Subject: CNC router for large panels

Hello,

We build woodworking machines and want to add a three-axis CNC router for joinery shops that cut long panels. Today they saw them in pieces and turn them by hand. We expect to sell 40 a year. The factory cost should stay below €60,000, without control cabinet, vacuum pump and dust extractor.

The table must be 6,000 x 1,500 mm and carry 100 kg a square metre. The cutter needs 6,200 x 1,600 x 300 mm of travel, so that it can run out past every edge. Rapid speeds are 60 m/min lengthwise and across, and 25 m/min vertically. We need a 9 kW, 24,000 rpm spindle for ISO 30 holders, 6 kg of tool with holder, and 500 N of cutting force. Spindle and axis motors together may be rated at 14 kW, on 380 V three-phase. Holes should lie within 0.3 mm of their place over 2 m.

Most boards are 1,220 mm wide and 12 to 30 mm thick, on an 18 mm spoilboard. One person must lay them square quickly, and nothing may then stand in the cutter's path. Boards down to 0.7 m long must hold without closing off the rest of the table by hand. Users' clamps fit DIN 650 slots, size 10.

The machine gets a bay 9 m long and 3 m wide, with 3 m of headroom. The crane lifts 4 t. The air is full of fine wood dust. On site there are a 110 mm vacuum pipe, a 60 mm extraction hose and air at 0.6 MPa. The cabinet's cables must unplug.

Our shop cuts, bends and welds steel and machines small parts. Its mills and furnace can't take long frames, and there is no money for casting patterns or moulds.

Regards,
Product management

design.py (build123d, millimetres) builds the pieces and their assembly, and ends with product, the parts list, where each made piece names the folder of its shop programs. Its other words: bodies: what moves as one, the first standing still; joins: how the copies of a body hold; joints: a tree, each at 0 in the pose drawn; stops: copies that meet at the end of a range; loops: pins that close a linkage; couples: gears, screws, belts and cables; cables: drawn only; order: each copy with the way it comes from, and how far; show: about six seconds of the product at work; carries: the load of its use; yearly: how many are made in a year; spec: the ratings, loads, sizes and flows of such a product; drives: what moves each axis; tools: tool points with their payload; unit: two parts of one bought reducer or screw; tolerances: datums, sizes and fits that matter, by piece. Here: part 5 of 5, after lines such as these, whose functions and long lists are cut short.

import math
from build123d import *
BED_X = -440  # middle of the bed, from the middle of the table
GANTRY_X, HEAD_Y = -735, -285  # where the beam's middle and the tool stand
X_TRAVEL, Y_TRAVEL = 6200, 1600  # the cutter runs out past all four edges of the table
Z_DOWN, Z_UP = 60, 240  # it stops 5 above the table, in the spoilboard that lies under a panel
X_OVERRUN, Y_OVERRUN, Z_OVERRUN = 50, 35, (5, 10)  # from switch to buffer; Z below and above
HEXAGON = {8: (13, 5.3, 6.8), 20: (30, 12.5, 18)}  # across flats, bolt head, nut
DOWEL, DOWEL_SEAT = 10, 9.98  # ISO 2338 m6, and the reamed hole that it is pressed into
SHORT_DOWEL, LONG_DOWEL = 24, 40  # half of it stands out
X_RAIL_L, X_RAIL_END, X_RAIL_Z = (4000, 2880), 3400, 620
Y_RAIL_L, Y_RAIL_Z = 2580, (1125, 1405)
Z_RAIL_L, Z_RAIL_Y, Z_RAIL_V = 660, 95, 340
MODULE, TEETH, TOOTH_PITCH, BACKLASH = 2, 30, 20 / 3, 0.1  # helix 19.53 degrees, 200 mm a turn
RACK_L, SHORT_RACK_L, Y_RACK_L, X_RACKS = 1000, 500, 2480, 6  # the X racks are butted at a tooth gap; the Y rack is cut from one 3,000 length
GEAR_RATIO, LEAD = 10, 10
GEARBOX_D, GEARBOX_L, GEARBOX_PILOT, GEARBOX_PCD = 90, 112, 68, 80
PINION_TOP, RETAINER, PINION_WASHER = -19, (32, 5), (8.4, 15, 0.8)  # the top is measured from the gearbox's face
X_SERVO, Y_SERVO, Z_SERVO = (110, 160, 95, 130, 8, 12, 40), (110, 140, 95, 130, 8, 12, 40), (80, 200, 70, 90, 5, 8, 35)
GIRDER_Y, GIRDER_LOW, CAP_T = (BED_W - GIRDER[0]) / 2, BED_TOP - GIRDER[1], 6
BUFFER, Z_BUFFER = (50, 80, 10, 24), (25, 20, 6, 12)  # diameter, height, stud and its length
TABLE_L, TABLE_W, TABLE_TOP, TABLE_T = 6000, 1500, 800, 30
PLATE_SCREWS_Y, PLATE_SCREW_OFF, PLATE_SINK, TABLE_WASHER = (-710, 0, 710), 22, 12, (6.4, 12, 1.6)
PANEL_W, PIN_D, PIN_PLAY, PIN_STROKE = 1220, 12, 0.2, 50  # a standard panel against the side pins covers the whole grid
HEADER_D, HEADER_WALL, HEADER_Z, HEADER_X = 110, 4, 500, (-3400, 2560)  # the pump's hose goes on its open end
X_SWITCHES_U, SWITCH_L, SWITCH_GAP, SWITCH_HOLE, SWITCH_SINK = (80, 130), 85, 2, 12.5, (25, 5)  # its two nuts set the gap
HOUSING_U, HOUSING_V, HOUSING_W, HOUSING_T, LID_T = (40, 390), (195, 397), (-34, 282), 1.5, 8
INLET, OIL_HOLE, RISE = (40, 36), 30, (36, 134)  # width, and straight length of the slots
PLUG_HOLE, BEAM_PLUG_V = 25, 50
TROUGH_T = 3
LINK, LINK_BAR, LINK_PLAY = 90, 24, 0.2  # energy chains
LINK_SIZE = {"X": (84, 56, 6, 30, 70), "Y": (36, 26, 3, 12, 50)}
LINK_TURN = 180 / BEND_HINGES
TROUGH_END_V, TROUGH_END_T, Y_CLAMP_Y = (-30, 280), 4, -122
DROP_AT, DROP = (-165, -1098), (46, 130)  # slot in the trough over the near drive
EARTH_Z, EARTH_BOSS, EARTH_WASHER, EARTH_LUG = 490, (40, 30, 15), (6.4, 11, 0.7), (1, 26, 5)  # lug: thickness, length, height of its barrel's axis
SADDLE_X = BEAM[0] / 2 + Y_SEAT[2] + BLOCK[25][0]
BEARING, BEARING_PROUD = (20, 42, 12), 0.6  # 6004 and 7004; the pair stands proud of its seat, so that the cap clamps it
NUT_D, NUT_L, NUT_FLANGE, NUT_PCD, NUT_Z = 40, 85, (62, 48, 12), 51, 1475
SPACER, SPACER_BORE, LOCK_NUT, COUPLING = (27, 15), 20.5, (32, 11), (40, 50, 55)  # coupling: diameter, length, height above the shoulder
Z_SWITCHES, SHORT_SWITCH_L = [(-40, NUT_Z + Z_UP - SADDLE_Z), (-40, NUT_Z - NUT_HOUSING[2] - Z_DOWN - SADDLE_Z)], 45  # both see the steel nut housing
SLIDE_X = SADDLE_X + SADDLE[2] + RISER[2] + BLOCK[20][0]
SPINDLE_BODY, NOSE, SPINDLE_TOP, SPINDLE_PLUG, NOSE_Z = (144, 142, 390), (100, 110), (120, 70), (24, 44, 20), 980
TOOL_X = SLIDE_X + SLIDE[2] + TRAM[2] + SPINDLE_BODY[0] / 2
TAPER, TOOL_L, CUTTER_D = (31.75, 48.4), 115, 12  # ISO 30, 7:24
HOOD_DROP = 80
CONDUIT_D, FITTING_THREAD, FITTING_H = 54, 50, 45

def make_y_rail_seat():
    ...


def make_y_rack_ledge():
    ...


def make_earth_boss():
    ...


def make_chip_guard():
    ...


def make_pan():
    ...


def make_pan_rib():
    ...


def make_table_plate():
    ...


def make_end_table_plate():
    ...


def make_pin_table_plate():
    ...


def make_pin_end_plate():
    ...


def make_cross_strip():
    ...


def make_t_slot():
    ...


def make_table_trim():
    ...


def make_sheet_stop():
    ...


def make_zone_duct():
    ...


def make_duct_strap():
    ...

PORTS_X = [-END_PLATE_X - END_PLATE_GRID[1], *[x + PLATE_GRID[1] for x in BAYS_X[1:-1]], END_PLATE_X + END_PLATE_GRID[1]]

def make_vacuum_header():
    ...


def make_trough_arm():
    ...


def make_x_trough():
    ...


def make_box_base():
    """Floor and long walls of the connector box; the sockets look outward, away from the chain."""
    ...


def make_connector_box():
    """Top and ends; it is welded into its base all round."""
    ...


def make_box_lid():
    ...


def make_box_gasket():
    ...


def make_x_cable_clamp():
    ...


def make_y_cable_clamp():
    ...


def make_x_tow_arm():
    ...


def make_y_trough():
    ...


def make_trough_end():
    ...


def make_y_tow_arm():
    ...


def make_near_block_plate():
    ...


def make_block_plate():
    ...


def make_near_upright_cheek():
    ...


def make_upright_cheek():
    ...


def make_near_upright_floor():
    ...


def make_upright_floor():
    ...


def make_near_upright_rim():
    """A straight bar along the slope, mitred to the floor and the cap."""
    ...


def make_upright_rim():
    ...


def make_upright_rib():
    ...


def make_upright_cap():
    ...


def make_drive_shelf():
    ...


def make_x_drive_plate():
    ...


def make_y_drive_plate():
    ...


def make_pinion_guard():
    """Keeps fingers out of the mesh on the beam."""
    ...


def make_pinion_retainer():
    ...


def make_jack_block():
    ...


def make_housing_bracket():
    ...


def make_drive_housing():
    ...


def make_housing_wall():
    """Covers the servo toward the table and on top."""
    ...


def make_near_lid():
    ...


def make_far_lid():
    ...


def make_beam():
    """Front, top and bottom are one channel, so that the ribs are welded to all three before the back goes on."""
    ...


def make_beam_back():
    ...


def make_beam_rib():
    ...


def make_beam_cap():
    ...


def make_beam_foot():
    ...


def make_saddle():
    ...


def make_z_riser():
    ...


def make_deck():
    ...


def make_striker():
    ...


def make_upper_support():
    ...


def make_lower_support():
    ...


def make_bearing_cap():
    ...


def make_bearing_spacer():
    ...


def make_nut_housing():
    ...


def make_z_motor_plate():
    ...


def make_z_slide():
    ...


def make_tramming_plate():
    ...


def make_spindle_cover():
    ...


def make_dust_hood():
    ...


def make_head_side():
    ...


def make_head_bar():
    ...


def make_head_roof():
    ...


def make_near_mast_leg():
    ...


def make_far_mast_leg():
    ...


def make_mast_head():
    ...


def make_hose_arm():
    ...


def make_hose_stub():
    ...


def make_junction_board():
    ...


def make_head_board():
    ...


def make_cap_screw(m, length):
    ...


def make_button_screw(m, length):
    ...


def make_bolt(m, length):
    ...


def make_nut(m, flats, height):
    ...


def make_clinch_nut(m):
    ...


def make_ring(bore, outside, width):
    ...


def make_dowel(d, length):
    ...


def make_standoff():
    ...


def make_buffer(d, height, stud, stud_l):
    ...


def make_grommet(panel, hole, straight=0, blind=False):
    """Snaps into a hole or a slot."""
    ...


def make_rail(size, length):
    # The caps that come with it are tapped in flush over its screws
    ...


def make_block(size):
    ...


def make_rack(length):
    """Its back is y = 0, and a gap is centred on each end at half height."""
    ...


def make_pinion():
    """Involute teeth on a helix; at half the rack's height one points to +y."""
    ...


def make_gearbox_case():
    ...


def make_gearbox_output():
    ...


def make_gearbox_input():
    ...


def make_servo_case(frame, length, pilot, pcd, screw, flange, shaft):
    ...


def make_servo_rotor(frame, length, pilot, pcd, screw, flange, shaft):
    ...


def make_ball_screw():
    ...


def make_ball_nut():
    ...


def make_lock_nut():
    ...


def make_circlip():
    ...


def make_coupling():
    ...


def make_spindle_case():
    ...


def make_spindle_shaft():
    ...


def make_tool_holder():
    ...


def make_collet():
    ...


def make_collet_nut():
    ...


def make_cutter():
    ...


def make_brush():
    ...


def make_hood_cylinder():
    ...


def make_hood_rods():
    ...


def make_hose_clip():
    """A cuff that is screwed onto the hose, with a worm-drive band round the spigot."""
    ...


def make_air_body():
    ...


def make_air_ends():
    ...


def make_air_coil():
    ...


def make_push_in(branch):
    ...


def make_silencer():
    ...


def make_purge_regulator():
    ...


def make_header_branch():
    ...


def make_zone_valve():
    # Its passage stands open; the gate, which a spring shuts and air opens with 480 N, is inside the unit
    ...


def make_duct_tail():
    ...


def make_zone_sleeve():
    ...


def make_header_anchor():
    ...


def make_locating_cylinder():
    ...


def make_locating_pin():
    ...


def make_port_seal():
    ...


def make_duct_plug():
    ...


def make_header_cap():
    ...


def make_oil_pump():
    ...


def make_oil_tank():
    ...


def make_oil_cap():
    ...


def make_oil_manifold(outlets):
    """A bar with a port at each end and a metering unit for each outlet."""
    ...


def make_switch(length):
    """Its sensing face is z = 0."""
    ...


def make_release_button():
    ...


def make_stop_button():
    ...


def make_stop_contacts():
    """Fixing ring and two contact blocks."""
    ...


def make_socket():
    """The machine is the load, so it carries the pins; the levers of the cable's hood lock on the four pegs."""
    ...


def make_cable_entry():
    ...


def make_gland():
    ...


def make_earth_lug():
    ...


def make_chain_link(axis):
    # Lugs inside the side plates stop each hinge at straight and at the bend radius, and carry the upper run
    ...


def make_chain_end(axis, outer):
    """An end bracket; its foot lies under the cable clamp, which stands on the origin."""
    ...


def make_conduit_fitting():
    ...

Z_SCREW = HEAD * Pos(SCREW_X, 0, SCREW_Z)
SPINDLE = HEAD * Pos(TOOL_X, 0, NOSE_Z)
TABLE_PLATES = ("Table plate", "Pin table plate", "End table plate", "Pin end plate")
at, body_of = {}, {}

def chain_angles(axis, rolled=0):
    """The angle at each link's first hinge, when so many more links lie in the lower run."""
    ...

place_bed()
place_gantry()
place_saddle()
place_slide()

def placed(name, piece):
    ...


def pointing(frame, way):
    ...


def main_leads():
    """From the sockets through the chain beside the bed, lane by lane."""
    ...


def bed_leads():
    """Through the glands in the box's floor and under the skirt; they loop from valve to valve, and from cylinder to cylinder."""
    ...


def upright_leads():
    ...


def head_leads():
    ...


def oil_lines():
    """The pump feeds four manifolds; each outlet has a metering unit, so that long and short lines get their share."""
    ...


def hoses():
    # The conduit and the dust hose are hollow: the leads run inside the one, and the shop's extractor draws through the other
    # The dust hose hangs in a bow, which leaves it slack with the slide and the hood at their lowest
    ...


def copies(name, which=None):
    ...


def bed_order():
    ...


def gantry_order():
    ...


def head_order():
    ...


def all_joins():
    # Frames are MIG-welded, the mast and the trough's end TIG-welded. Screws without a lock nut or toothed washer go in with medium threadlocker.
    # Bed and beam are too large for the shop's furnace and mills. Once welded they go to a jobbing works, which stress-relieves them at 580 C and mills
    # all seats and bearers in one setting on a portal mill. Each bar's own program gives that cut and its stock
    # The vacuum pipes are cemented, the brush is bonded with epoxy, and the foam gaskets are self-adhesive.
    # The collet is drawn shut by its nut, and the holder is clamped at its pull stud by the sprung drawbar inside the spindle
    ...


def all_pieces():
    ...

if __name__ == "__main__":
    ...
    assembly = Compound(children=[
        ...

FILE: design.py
        *placed("Long X rail", make_rail(30, X_RAIL_L[0])),  # Long X rail
        *placed("Short X rail", make_rail(30, X_RAIL_L[1])),  # Short X rail
        *placed("X rail screw", make_cap_screw(8, 25)),  # X rail screw
        *placed("X rack", make_rack(RACK_L)),  # X rack
        *placed("Short X rack", make_rack(SHORT_RACK_L)),  # Short X rack
        *placed("X rack screw", make_cap_screw(6, 25)),  # X rack screw
        *placed("X buffer", make_buffer(*BUFFER)),  # X buffer
        *placed("Chip guard", make_chip_guard()),  # Chip guard
        *placed("Guard screw", make_button_screw(5, 10)),  # Guard screw
        *placed("Pan", make_pan()),  # Pan
        *placed("Pan screw", make_button_screw(5, 8)),  # Pan screw
        *placed("Pan rib", make_pan_rib()),  # Pan rib
        *placed("Pan rib screw", make_button_screw(5, 20)),  # Pan rib screw
        *placed("Vacuum header", make_vacuum_header()),  # Vacuum header
        *placed("Header cap", make_header_cap()),  # Header cap
        *placed("Header anchor", make_header_anchor()),  # Header anchor
        *placed("Anchor screw", make_button_screw(6, 16)),  # Anchor screw
        *placed("Header branch", make_header_branch()),  # Header branch
        *placed("Zone valve", make_zone_valve()),  # Zone valve
        *placed("Zone sleeve", make_zone_sleeve()),  # Zone sleeve
        *placed("Duct tail", make_duct_tail()),  # Duct tail
        *placed("Zone duct", make_zone_duct()),  # Zone duct
        *placed("Duct plug", make_duct_plug()),  # Duct plug
        *placed("Port seal", make_port_seal()),  # Port seal
        *placed("Duct strap", make_duct_strap()),  # Duct strap
        *placed("Strap screw", make_button_screw(5, 12)),  # Strap screw
        *placed("Cross strip", make_cross_strip()),  # Cross strip
        *placed("Table plate", make_table_plate()),  # Table plate
        *placed("End table plate", make_end_table_plate()),  # End table plate
        *placed("Pin table plate", make_pin_table_plate()),  # Pin table plate
        *placed("Pin end plate", make_pin_end_plate()),  # Pin end plate
        *placed("Locating cylinder", make_locating_cylinder()),  # Locating cylinder
        *placed("Locating pin", make_locating_pin()),  # Locating pin
        *placed("Locating screw", make_cap_screw(6, 20)),  # Locating screw
        *placed("Sheet stop", make_sheet_stop()),  # Sheet stop
        *placed("T slot", make_t_slot()),  # T slot
        *placed("T slot screw", make_button_screw(5, 20)),  # T slot screw
        *placed("Table washer", make_ring(*TABLE_WASHER)),  # Table washer
        *placed("Table screw", make_cap_screw(6, 30)),  # Table screw
        *placed("Table trim", make_table_trim()),  # Table trim
        *placed("Trim screw", make_button_screw(5, 16)),  # Trim screw
        *placed("X trough", make_x_trough()),  # X trough
        *placed("Trough arm", make_trough_arm()),  # Trough arm
        *placed("X trough screw", make_button_screw(5, 8)),  # X trough screw
        *placed("Box base", make_box_base()),  # Box base
        *placed("Connector box", make_connector_box()),  # Connector box
        *placed("Box screw", make_button_screw(5, 10)),  # Box screw
        *placed("Box gasket", make_box_gasket()),  # Box gasket
        *placed("Box lid", make_box_lid()),  # Box lid
        *placed("Box lid screw", make_button_screw(5, 10)),  # Box lid screw
        *placed("Cable gland", make_gland()),  # Cable gland
        *placed("Cable entry", make_cable_entry()),  # Cable entry
        *placed("Base socket", make_socket()),  # Base socket
        *placed("Socket screw", make_cap_screw(4, 10)),  # Socket screw
        *placed("X trough nut", make_clinch_nut(5)),  # X trough nut
        *placed("Earth boss", make_earth_boss()),  # Earth boss
        *placed("Earth lug", make_earth_lug()),  # Earth lug
        *placed("Earth washer", make_ring(*EARTH_WASHER)),  # Earth washer
        *placed("Earth screw", make_cap_screw(6, 10)),  # Earth screw
        *placed("X chain link", make_chain_link("X")),  # X chain link
        *placed("X chain fixed end", make_chain_end("X", True)),  # X chain fixed end
        *placed("X cable clamp", make_x_cable_clamp()),  # X cable clamp
        *placed("X clamp screw", make_cap_screw(5, 60)),  # X clamp screw
        *placed("X chain moving end", make_chain_end("X", False)),  # X chain moving end
        *placed("X block", make_block(30)),  # X block
        *placed("Block plate", make_block_plate()),  # Block plate
        *placed("Near block plate", make_near_block_plate()),  # Near block plate
        *placed("X block screw", make_cap_screw(8, 30)),  # X block screw
        *placed("Block dowel", make_dowel(DOWEL, SHORT_DOWEL)),  # Block dowel
        *placed("Upright manifold", make_oil_manifold(3)),  # Upright manifold
        *placed("Manifold screw", make_cap_screw(5, 25)),  # Manifold screw
        *placed("Striker", make_striker()),  # Striker
        *placed("Striker screw", make_cap_screw(10, 40)),  # Striker screw
        *placed("Upright floor", make_upright_floor()),  # Upright floor
        *placed("Upright cheek", make_upright_cheek()),  # Upright cheek
        *placed("Upright rim", make_upright_rim()),  # Upright rim
        *placed("Near upright floor", make_near_upright_floor()),  # Near upright floor
        *placed("Near upright cheek", make_near_upright_cheek()),  # Near upright cheek
        *placed("Near upright rim", make_near_upright_rim()),  # Near upright rim
        *placed("Upright rib", make_upright_rib()),  # Upright rib
        *placed("Upright cap", make_upright_cap()),  # Upright cap
        *placed("Drive shelf", make_drive_shelf()),  # Drive shelf

        *placed("Beam", make_beam()),  # Beam
        *placed("Beam rib", make_beam_rib()),  # Beam rib
        *placed("Beam back", make_beam_back()),  # Beam back
        *placed("Beam cap", make_beam_cap()),  # Beam cap
        *placed("Beam plug", make_grommet(CAP_T, PLUG_HOLE, blind=True)),  # Beam plug
        *placed("Beam foot", make_beam_foot()),  # Beam foot
        *placed("Beam bolt", make_cap_screw(12, 30)),  # Beam bolt
        *placed("Beam dowel", make_dowel(DOWEL, LONG_DOWEL)),  # Beam dowel
        *placed("Y rail seat", make_y_rail_seat()),  # Y rail seat
        *placed("Y rail", make_rail(25, Y_RAIL_L)),  # Y rail
        *placed("Y rail screw", make_cap_screw(6, 20)),  # Y rail screw
        *placed("Y rack ledge", make_y_rack_ledge()),  # Y rack ledge
        *placed("Y rack", make_rack(Y_RACK_L)),  # Y rack
        *placed("Y rack screw", make_cap_screw(6, 25)),  # Y rack screw
        *placed("Y buffer", make_buffer(*BUFFER)),  # Y buffer
        *placed("X drive plate", make_x_drive_plate()),  # X drive plate
        *placed("Gearbox", make_gearbox_case()),  # Gearbox
        *placed("Gearbox screw", make_cap_screw(6, 20)),  # Gearbox screw
        *placed("X servo", make_servo_case(*X_SERVO)),  # X servo
        *placed("Servo screw", make_cap_screw(8, 25)),  # Servo screw
        *placed("X servo rotor", make_servo_rotor(*X_SERVO)),  # X servo rotor
        *placed("Gearbox input", make_gearbox_input()),  # Gearbox input
        *placed("Gearbox output", make_gearbox_output()),  # Gearbox output
        *placed("Pinion", make_pinion()),  # Pinion
        *placed("Pinion retainer", make_pinion_retainer()),  # Pinion retainer
        *placed("Pinion washer", make_ring(*PINION_WASHER)),  # Pinion washer
        *placed("Pinion screw", make_button_screw(8, 20)),  # Pinion screw
        *placed("Jack block", make_jack_block()),  # Jack block
        *placed("Jack block screw", make_cap_screw(6, 25)),  # Jack block screw
        *placed("Jack nut", make_nut(8, *HEXAGON[8][::2])),  # Jack nut
        *placed("Jack screw", make_bolt(8, 40)),  # Jack screw
        *placed("Drive washer", make_ring(10.5, 20, 2)),  # Drive washer
        *placed("Drive screw", make_cap_screw(10, 35)),  # Drive screw
        *placed("Limit switch", make_switch(SWITCH_L)),  # Limit switch
        *placed("Short limit switch", make_switch(SHORT_SWITCH_L)),  # Short limit switch
        *placed("Switch nut", make_nut(12, 17, 4)),  # Switch nut
        *placed("Standoff", make_standoff()),  # Standoff
        *placed("Junction board", make_junction_board()),  # Junction board
        *placed("Head board", make_head_board()),  # Head board
        *placed("Board screw", make_cap_screw(3, 6)),  # Board screw
        *placed("Housing bracket", make_housing_bracket()),  # Housing bracket
        *placed("Bracket screw", make_button_screw(6, 16)),  # Bracket screw
        *placed("Housing wall", make_housing_wall()),  # Housing wall
        *placed("Wall screw", make_button_screw(5, 8)),  # Wall screw
        *placed("Drive housing", make_drive_housing()),  # Drive housing
        *placed("Housing screw", make_button_screw(5, 8)),  # Housing screw
        *placed("Near lid", make_near_lid()),  # Near lid
        *placed("Far lid", make_far_lid()),  # Far lid
        *placed("Inlet grommet", make_grommet(LID_T, *INLET)),  # Inlet grommet
        *placed("Oil grommet", make_grommet(LID_T, OIL_HOLE)),  # Oil grommet
        *placed("Rise grommet", make_grommet(LID_T, *RISE)),  # Rise grommet
        *placed("Stop button", make_stop_button()),  # Stop button
        *placed("Stop contacts", make_stop_contacts()),  # Stop contacts
        *placed("Oil pump", make_oil_pump()),  # Oil pump
        *placed("Oil tank", make_oil_tank()),  # Oil tank
        *placed("Oil cap", make_oil_cap()),  # Oil cap
        *placed("Oil pump screw", make_cap_screw(5, 12)),  # Oil pump screw
        *placed("X tow arm", make_x_tow_arm()),  # X tow arm
        *placed("Tow arm screw", make_button_screw(6, 16)),  # Tow arm screw
        *placed("Y trough", make_y_trough()),  # Y trough
        *placed("Y trough screw", make_button_screw(6, 10)),  # Y trough screw
        *placed("Trough end", make_trough_end()),  # Trough end
        *placed("Blanking plug", make_grommet(TROUGH_END_T, PLUG_HOLE, blind=True)),  # Blanking plug
        *placed("Drop grommet", make_grommet(TROUGH_T, *DROP)),  # Drop grommet
        *placed("Y trough nut", make_clinch_nut(4)),  # Y trough nut
        *placed("Y chain link", make_chain_link("Y")),  # Y chain link
        *placed("Y chain fixed end", make_chain_end("Y", True)),  # Y chain fixed end
        *placed("Y cable clamp", make_y_cable_clamp()),  # Y cable clamp
        *placed("Y clamp screw", make_cap_screw(4, 35)),  # Y clamp screw
        *placed("Y chain moving end", make_chain_end("Y", False)),  # Y chain moving end
        *placed("Saddle", make_saddle()),  # Saddle
        *placed("Y block", make_block(25)),  # Y block
        *placed("Y block screw", make_cap_screw(6, 25)),  # Y block screw
        *placed("Deck", make_deck()),  # Deck
        *placed("Deck screw", make_cap_screw(8, 35)),  # Deck screw
        *placed("Y drive plate", make_y_drive_plate()),  # Y drive plate
        *placed("Y servo", make_servo_case(*Y_SERVO)),  # Y servo
        *placed("Y servo rotor", make_servo_rotor(*Y_SERVO)),  # Y servo rotor
        *placed("Pinion guard", make_pinion_guard()),  # Pinion guard
        *placed("Pinion guard screw", make_cap_screw(5, 20)),  # Pinion guard screw
        *placed("Air valve", make_air_body()),  # Air valve
        *placed("Air valve ends", make_air_ends()),  # Air valve ends
        *placed("Air valve coil", make_air_coil()),  # Air valve coil
        *placed("Air valve screw", make_cap_screw(3, 25)),  # Air valve screw
        *placed("Air fitting", make_push_in(branch=False)),  # Air fitting
        *placed("Air tee", make_push_in(branch=True)),  # Air tee
        *placed("Silencer", make_silencer()),  # Silencer
        *placed("Purge regulator", make_purge_regulator()),  # Purge regulator
        *placed("Head manifold", make_oil_manifold(5)),  # Head manifold
        *placed("Y tow arm", make_y_tow_arm()),  # Y tow arm
        *placed("Z riser", make_z_riser()),  # Z riser
        *placed("Riser dowel", make_dowel(DOWEL, LONG_DOWEL)),  # Riser dowel
        *placed("Z rail", make_rail(20, Z_RAIL_L)),  # Z rail
        *placed("Z rail screw", make_cap_screw(5, 50)),  # Z rail screw
        *placed("Upper support", make_upper_support()),  # Upper support
        *placed("Lower support", make_lower_support()),  # Lower support
        *placed("Support screw", make_cap_screw(8, 70)),  # Support screw
        *placed("Support dowel", make_dowel(DOWEL, SHORT_DOWEL)),  # Support dowel
        *placed("Z buffer", make_buffer(*Z_BUFFER)),  # Z buffer
        *placed("Bearing cap", make_bearing_cap()),  # Bearing cap
        *placed("Bearing cap screw", make_cap_screw(5, 20)),  # Bearing cap screw
        *placed("Thrust pair outer", make_ring(SPACER[0] + 0.1, BEARING[1], 2 * BEARING[2])),  # Thrust pair outer
        *placed("Floating bearing outer", make_ring(SPACER[0] + 0.1, *BEARING[1:])),  # Floating bearing outer
        *placed("Z motor plate", make_z_motor_plate()),  # Z motor plate
        *placed("Motor plate screw", make_cap_screw(6, 30)),  # Motor plate screw
        *placed("Z servo", make_servo_case(*Z_SERVO)),  # Z servo
        *placed("Z servo screw", make_cap_screw(5, 20)),  # Z servo screw
        *placed("Ball screw", make_ball_screw()),  # Ball screw
        *placed("Thrust pair inner", make_ring(BEARING[0], SPACER[0], 2 * BEARING[2])),  # Thrust pair inner
        *placed("Floating bearing inner", make_ring(BEARING[0], SPACER[0], BEARING[2])),  # Floating bearing inner
        *placed("Circlip", make_circlip()),  # Circlip
        *placed("Bearing spacer", make_bearing_spacer()),  # Bearing spacer
        *placed("Lock nut", make_lock_nut()),  # Lock nut
        *placed("Coupling", make_coupling()),  # Coupling
        *placed("Z servo rotor", make_servo_rotor(*Z_SERVO)),  # Z servo rotor
        *placed("Head side", make_head_side()),  # Head side
        *placed("Side screw", make_button_screw(6, 16)),  # Side screw
        *placed("Head bar", make_head_bar()),  # Head bar
        *placed("Head roof", make_head_roof()),  # Head roof
        *placed("Roof screw", make_button_screw(5, 10)),  # Roof screw
        *placed("Conduit fitting", make_conduit_fitting()),  # Conduit fitting
        *placed("Fitting nut", make_nut(FITTING_THREAD, 60, 8)),  # Fitting nut
        *placed("Near mast leg", make_near_mast_leg()),  # Near mast leg
        *placed("Far mast leg", make_far_mast_leg()),  # Far mast leg
        *placed("Mast screw", make_button_screw(5, 12)),  # Mast screw
        *placed("Mast nut", make_clinch_nut(5)),  # Mast nut
        *placed("Mast head", make_mast_head()),  # Mast head
        *placed("Hose arm", make_hose_arm()),  # Hose arm
        *placed("Hose stub", make_hose_stub()),  # Hose stub
        *placed("Hose clip", make_hose_clip()),  # Hose clip
        *placed("Z slide", make_z_slide()),  # Z slide
        *placed("Z block", make_block(20)),  # Z block
        *placed("Z block screw", make_cap_screw(5, 25)),  # Z block screw
        *placed("Nut housing", make_nut_housing()),  # Nut housing
        *placed("Nut housing screw", make_cap_screw(8, 35)),  # Nut housing screw
        *placed("Ball nut", make_ball_nut()),  # Ball nut
        *placed("Ball nut screw", make_button_screw(6, 25)),  # Ball nut screw
        *placed("Tramming plate", make_tramming_plate()),  # Tramming plate
        *placed("Tramming screw", make_cap_screw(8, 35)),  # Tramming screw
        *placed("Tramming dowel", make_dowel(DOWEL, SHORT_DOWEL)),  # Tramming dowel
        *placed("Spindle screw", make_cap_screw(8, 20)),  # Spindle screw
        *placed("Spindle", make_spindle_case()),  # Spindle
        *placed("Hood cylinder", make_hood_cylinder()),  # Hood cylinder
        *placed("Hood rods", make_hood_rods()),  # Hood rods
        *placed("Hood cylinder screw", make_cap_screw(5, 25)),  # Hood cylinder screw
        *placed("Dust hood", make_dust_hood()),  # Dust hood
        *placed("Hood screw", make_cap_screw(5, 16)),  # Hood screw
        *placed("Brush", make_brush()),  # Brush
        *placed("Spindle cover", make_spindle_cover()),  # Spindle cover
        *placed("Cover screw", make_button_screw(5, 10)),  # Cover screw
        *placed("Release button", make_release_button()),  # Release button
        *placed("Release contacts", make_stop_contacts()),  # Release contacts
        *placed("Spindle shaft", make_spindle_shaft()),  # Spindle shaft
        *placed("Tool holder", make_tool_holder()),  # Tool holder
        *placed("Collet", make_collet()),  # Collet
        *placed("Collet nut", make_collet_nut()),  # Collet nut
        *placed("Cutter", make_cutter()),  # Cutter
    ])

X_RANGE = [BED_X - GANTRY_X + s * (X_TRAVEL / 2 + X_OVERRUN) for s in (-1, 1)]
Y_RANGE = [-HEAD_Y + s * (Y_TRAVEL / 2 + Y_OVERRUN) for s in (-1, 1)]
Z_RANGE = [-Z_DOWN - Z_OVERRUN[0], Z_UP + Z_OVERRUN[1]]
PINS = body_of["Locating pin"]
PINION_TURN = 360 / (TEETH * TOOTH_PITCH)  # degrees a millimetre
# name, the link that carries it, its axis, its sense and the rack that it stands in
RACK_DRIVES = [("near", "gantry", "X", 1, "X rack-4"), ("far", "gantry", "X", -1, "X rack-9"), ("cross", "saddle", "Y", -1, "Y rack-1")]
BODIES = ["bed", "gantry", "saddle", "slide", "tool", "hood", "lift screw", *PINS, *[f"{name} {part}" for name, *_ in RACK_DRIVES for part in ("pinion", "rotor")],
          *body_of["X chain link"][1:], *body_of["Y chain link"][1:]]


def chain_hinges(axis):
    links = body_of[f"{axis} chain link"]
    return [{"name": body, "type": "hinge", "on": carrier, "moves": body, "at": list(link.position), "axis": list(pointing(link, (0, -1, 0))), "range": [-angle, LINK_TURN - angle], "limp": True}
            for body, carrier, link, angle in zip(links[1:], links, at[f"{axis} chain link"][1:], chain_angles(axis)[1:])]


def chain_loop(axis):
    end = at[f"{axis} chain moving end"][0] * Pos(LINK_SIZE[axis][4], 0)
    return {"between": [body_of[f"{axis} chain link"][-1], body_of[f"{axis} chain moving end"][0]], "at": list(end.position), "axis": list(pointing(end, (0, 1, 0)))}


def machining():
    """The pins locate a panel and sink. Rapid to one end, drop hood and cutter, rip the table's length, cut across and lift."""
    path = [*[(-k, -(k > 5), min(60 * k, 200, 70 * (16 - k))) for k in range(1, 16)], *[(k, -1, -55) for k in range(-15, 19)], *[(18, k, -55) for k in range(5)], (18, 4, 70), (18, 4, 200)]
    show = [{"move": dict.fromkeys(PINS, stroke), "seconds": 0.3} for stroke in (PIN_STROKE, 0)]
    for k, ((x, y, z), before) in enumerate(zip(path, [(0, 0, 0), *path]), 1):
        move = {"X": 2 * LINK * x, "Y": 2 * LINK * y, "Z": z, "hood": -HOOD_DROP * (z < 0), "spindle": 300 * k}
        for axis, rolled in (("X", -x), ("Y", -y)):
            hinges = [(body, a - b) for body, a, b in zip(body_of[f"{axis} chain link"], chain_angles(axis, rolled), chain_angles(axis))]
            move |= dict(hinges[1:-3] + hinges[-2:-1])
        show.append({"move": move, "seconds": max(0.18, abs(z - before[2]) / 400), "steady": True})
    return show


product = {
    "name": "Long-bed gantry CNC router for large panels",
    "yearly": 40,
    "pieces": all_pieces(),
    "bodies": {body: [copy for name in at for copy, carrier in zip(copies(name), body_of[name]) if carrier == body] for body in BODIES},
    "joins": all_joins(),
    "joints": [
        {"name": "X", "type": "slide", "on": "bed", "moves": "gantry", "at": [GANTRY_X, 0, X_RAIL_Z], "axis": [1, 0, 0], "range": X_RANGE},
        {"name": "Y", "type": "slide", "on": "gantry", "moves": "saddle", "at": [GANTRY_X + SADDLE_X, HEAD_Y, sum(Y_RAIL_Z) / 2], "axis": [0, 1, 0], "range": Y_RANGE},
        {"name": "Z", "type": "slide", "on": "saddle", "moves": "slide", "at": [GANTRY_X + SLIDE_X, HEAD_Y, NUT_Z], "axis": [0, 0, 1], "range": Z_RANGE},
        {"name": "spindle", "type": "hinge", "on": "slide", "moves": "tool", "at": list(SPINDLE.position), "axis": [0, 0, -1]},
        {"name": "lift screw", "type": "hinge", "on": "saddle", "moves": "lift screw", "at": list(Z_SCREW.position), "axis": [0, 0, 1]},
        {"name": "hood", "type": "slide", "on": "slide", "moves": "hood", "at": list(at["Hood rods"][0].position), "axis": [0, 0, 1], "range": [-HOOD_DROP, 0]},
        *[{"name": pin, "type": "slide", "on": "bed", "moves": pin, "at": list(cylinder.position), "axis": [0, 0, 1], "range": [0, PIN_STROKE]} for pin, cylinder in zip(PINS, at["Locating cylinder"])],
        *[{"name": f"{name} {part}", "type": "hinge", "on": link, "moves": f"{name} {part}", "at": list((face * Pos(0, 0, z)).position), "axis": [0, 0, 1]}
          for (name, link, *_), face in zip(RACK_DRIVES, at["Gearbox"]) for part, z in (("pinion", 0), ("rotor", GEARBOX_L))],
        *chain_hinges("X"), *chain_hinges("Y"),
    ],
    "stops": [{"joint": joint, "at": end, "between": pair} for joint, ends, pairs in (
        ("X", X_RANGE, (["X buffer-2", "Striker-1"], ["X buffer-1", "Striker-2"])),
        ("Y", Y_RANGE, (["Y buffer-2", "Striker-5"], ["Y buffer-1", "Striker-6"])),
        ("Z", Z_RANGE, (["Z buffer-2", "Nut housing-1"], ["Z buffer-1", "Nut housing-1"])),
        ("hood", (-HOOD_DROP, 0), [["Hood cylinder-1", "Hood rods-1"]] * 2),
        *[(pin, (0, PIN_STROKE), [[f"Locating cylinder-{k}", f"Locating pin-{k}"]] * 2) for k, pin in enumerate(PINS, 1)]) for end, pair in zip(ends, pairs)],
    "loops": [chain_loop("X"), chain_loop("Y")],
    "couples": [
        *[{"follows": f"{name} pinion", "drive": axis, "ratio": sense * PINION_TURN, "between": [f"Pinion-{k + 1}", rack]} for k, (name, _, axis, sense, rack) in enumerate(RACK_DRIVES)],
        *[{"follows": f"{name} rotor", "drive": f"{name} pinion", "ratio": GEAR_RATIO, "between": [f"Gearbox input-{k + 1}", f"Gearbox output-{k + 1}"], "unit": True} for k, (name, *_) in enumerate(RACK_DRIVES)],
        {"follows": "lift screw", "drive": "Z", "ratio": -360 / LEAD, "between": ["Ball screw-1", "Ball nut-1"], "unit": True},
    ],
    # X: 4.8 N m x 10 x 0.94 on a pinion of radius 31.83 gives 1.4 kN a side. Y: 3.2 N m likewise 0.95 kN. Z: 3.2 N m x 0.9 on a lead of 10 gives 1.8 kN.
    # Air at 0.6 MPa lifts a pin with 480 N, and the hood with 180 N against the 60 N of the purge air that lowers it.
    "drives": [
        {"joint": "X", "by": ["X servo-1", "X servo rotor-1"], "rated": 1400, "peak": 4200, "speed": 1000},
        {"joint": "X", "by": ["X servo-2", "X servo rotor-2"], "rated": 1400, "peak": 4200, "speed": 1000},
        {"joint": "Y", "by": ["Y servo-1", "Y servo rotor-1"], "rated": 945, "peak": 2800, "speed": 1000},
        {"joint": "Z", "by": ["Z servo-1", "Z servo rotor-1"], "rated": 1800, "peak": 5400, "speed": 417, "brake": True},
        {"joint": "spindle", "by": ["Spindle-1", "Spindle shaft-1"], "rated": 7.1, "peak": 8.6, "speed": 144000},
        {"joint": "hood", "by": ["Hood cylinder-1", "Hood rods-1"], "rated": 120, "peak": 120, "speed": 300},
        *[{"joint": pin, "by": [f"Locating cylinder-{k}", f"Locating pin-{k}"], "rated": 480, "peak": 480, "speed": 300} for k, pin in enumerate(PINS, 1)],
    ],
    "tools": [{"on": "Cutter-1", "at": [GANTRY_X + TOOL_X, HEAD_Y, NOSE_Z - TOOL_L], "payload_kg": 6}],  # the heaviest tool with its holder
    # The cabinet holds the main switch and the breakers: 32 A for the inverter, 10 A for each drive, 6 A for 24 V. It also holds the air's filter, dryer,
    # regulator (0.6 MPa) and pressure switch, and the 5/2 valve of the locating pins. Its rails come through three sockets with male pins; a plug loop
    # runs through a pair of short pins in each and cuts without delay, so that drives and inverter are dead before a power contact parts:
    #   socket 3: inverter, 380 V 18 A (25 A peak), 4 x 4 mm2 shielded in lane 6, to the spindle; air in lane 7 to the head, where one valve feeds the release
    #             piston, one lifts the hood, and a regulator gives 0.15 MPa to purge the spindle's nose and lower the hood; pilot air to the zone valves;
    #             two air lines to the locating pins, and their six switches in series, 24 V, which bar the cut until every pin is down
    #   socket 2: four servo drives, 380 V, 14 A peak for X and 9 A for Y and Z, 4 x 1.5 mm2 shielded in lanes 1 (Y), 3 (Z), 8 (near X) and 11 (far X);
    #             a pair in lane 3 brings 24 V 0.5 A from the brake relay to the Z brake
    #   socket 1: each drive's encoder input, 5 V 0.2 A, in lanes 2, 4, 9 and 12; 24 V 2 A and the controller's inputs in lanes 5 (head), 10 (near) and
    #             13 (far), each to a board with a 0.5 A fuse for its sensors; ten outputs, 24 V 0.1 A each, in one multicore to the zone valves' pilots;
    #             earth wires of 10 mm2 to the connector box, the bed and, in lane 14, the gantry, and one from the beam to the head; each motor has its earth core too
    #   near and far board: two limit switches and the stop button, whose two contacts open the safety relay. It makes the X and Y drives brake,
    #             and a timer cuts them after 0.5 s; the inverter brakes the spindle through a resistor in the cabinet,
    #             and a second timer cuts it after 10 s; at once the relay cuts the Z drive, and drops
    #             the brake; the near board also feeds the lubricator
    #   head board: two Y and two Z switches; the spindle's clamp, standstill and heat sensors; both valve coils, 24 V 3 W; and the release button,
    #             which the controller heeds only while the spindle stands still
    # The lubricator meters oil to all twelve guide blocks, the ball nut and the three racks.
    "cables": main_leads() + bed_leads() + upright_leads() + head_leads() + oil_lines() + hoses(),
    "order": bed_order() + gantry_order() + head_order(),
    "show": machining(),
    "carries": [{"on": [copy for name in TABLE_PLATES for copy in copies(name)], "newtons": 8800}],  # 100 kg a square metre
    # Each of these pairs is lined up and clamped, and its dowel holes are then reamed to size in one pass; those of the supports from the saddle's back
    "tolerances": {"together": [*[[name, "Saddle"] for name in ("Z riser", "Z motor plate", "Upper support", "Lower support")], ["Tramming plate", "Z slide"], ["Beam foot", "Upright cap"]]},
    "spec": {
        "grams": 3050000,
        "volts": 380, "watts": 14000,
        "loads": [{"on": "Cutter-1", "newtons": 500, "way": [1, 0, 0]}],
        "flows": [{"of": "air", "bar": 0.8, "in": [PORTS_X[0], 0, TABLE_TOP - TABLE_T / 2], "out": [HEADER_X[0] + 20, 0, HEADER_Z], "bore": 25}],  # suction, from a port to the pump's end of the header
    },
}
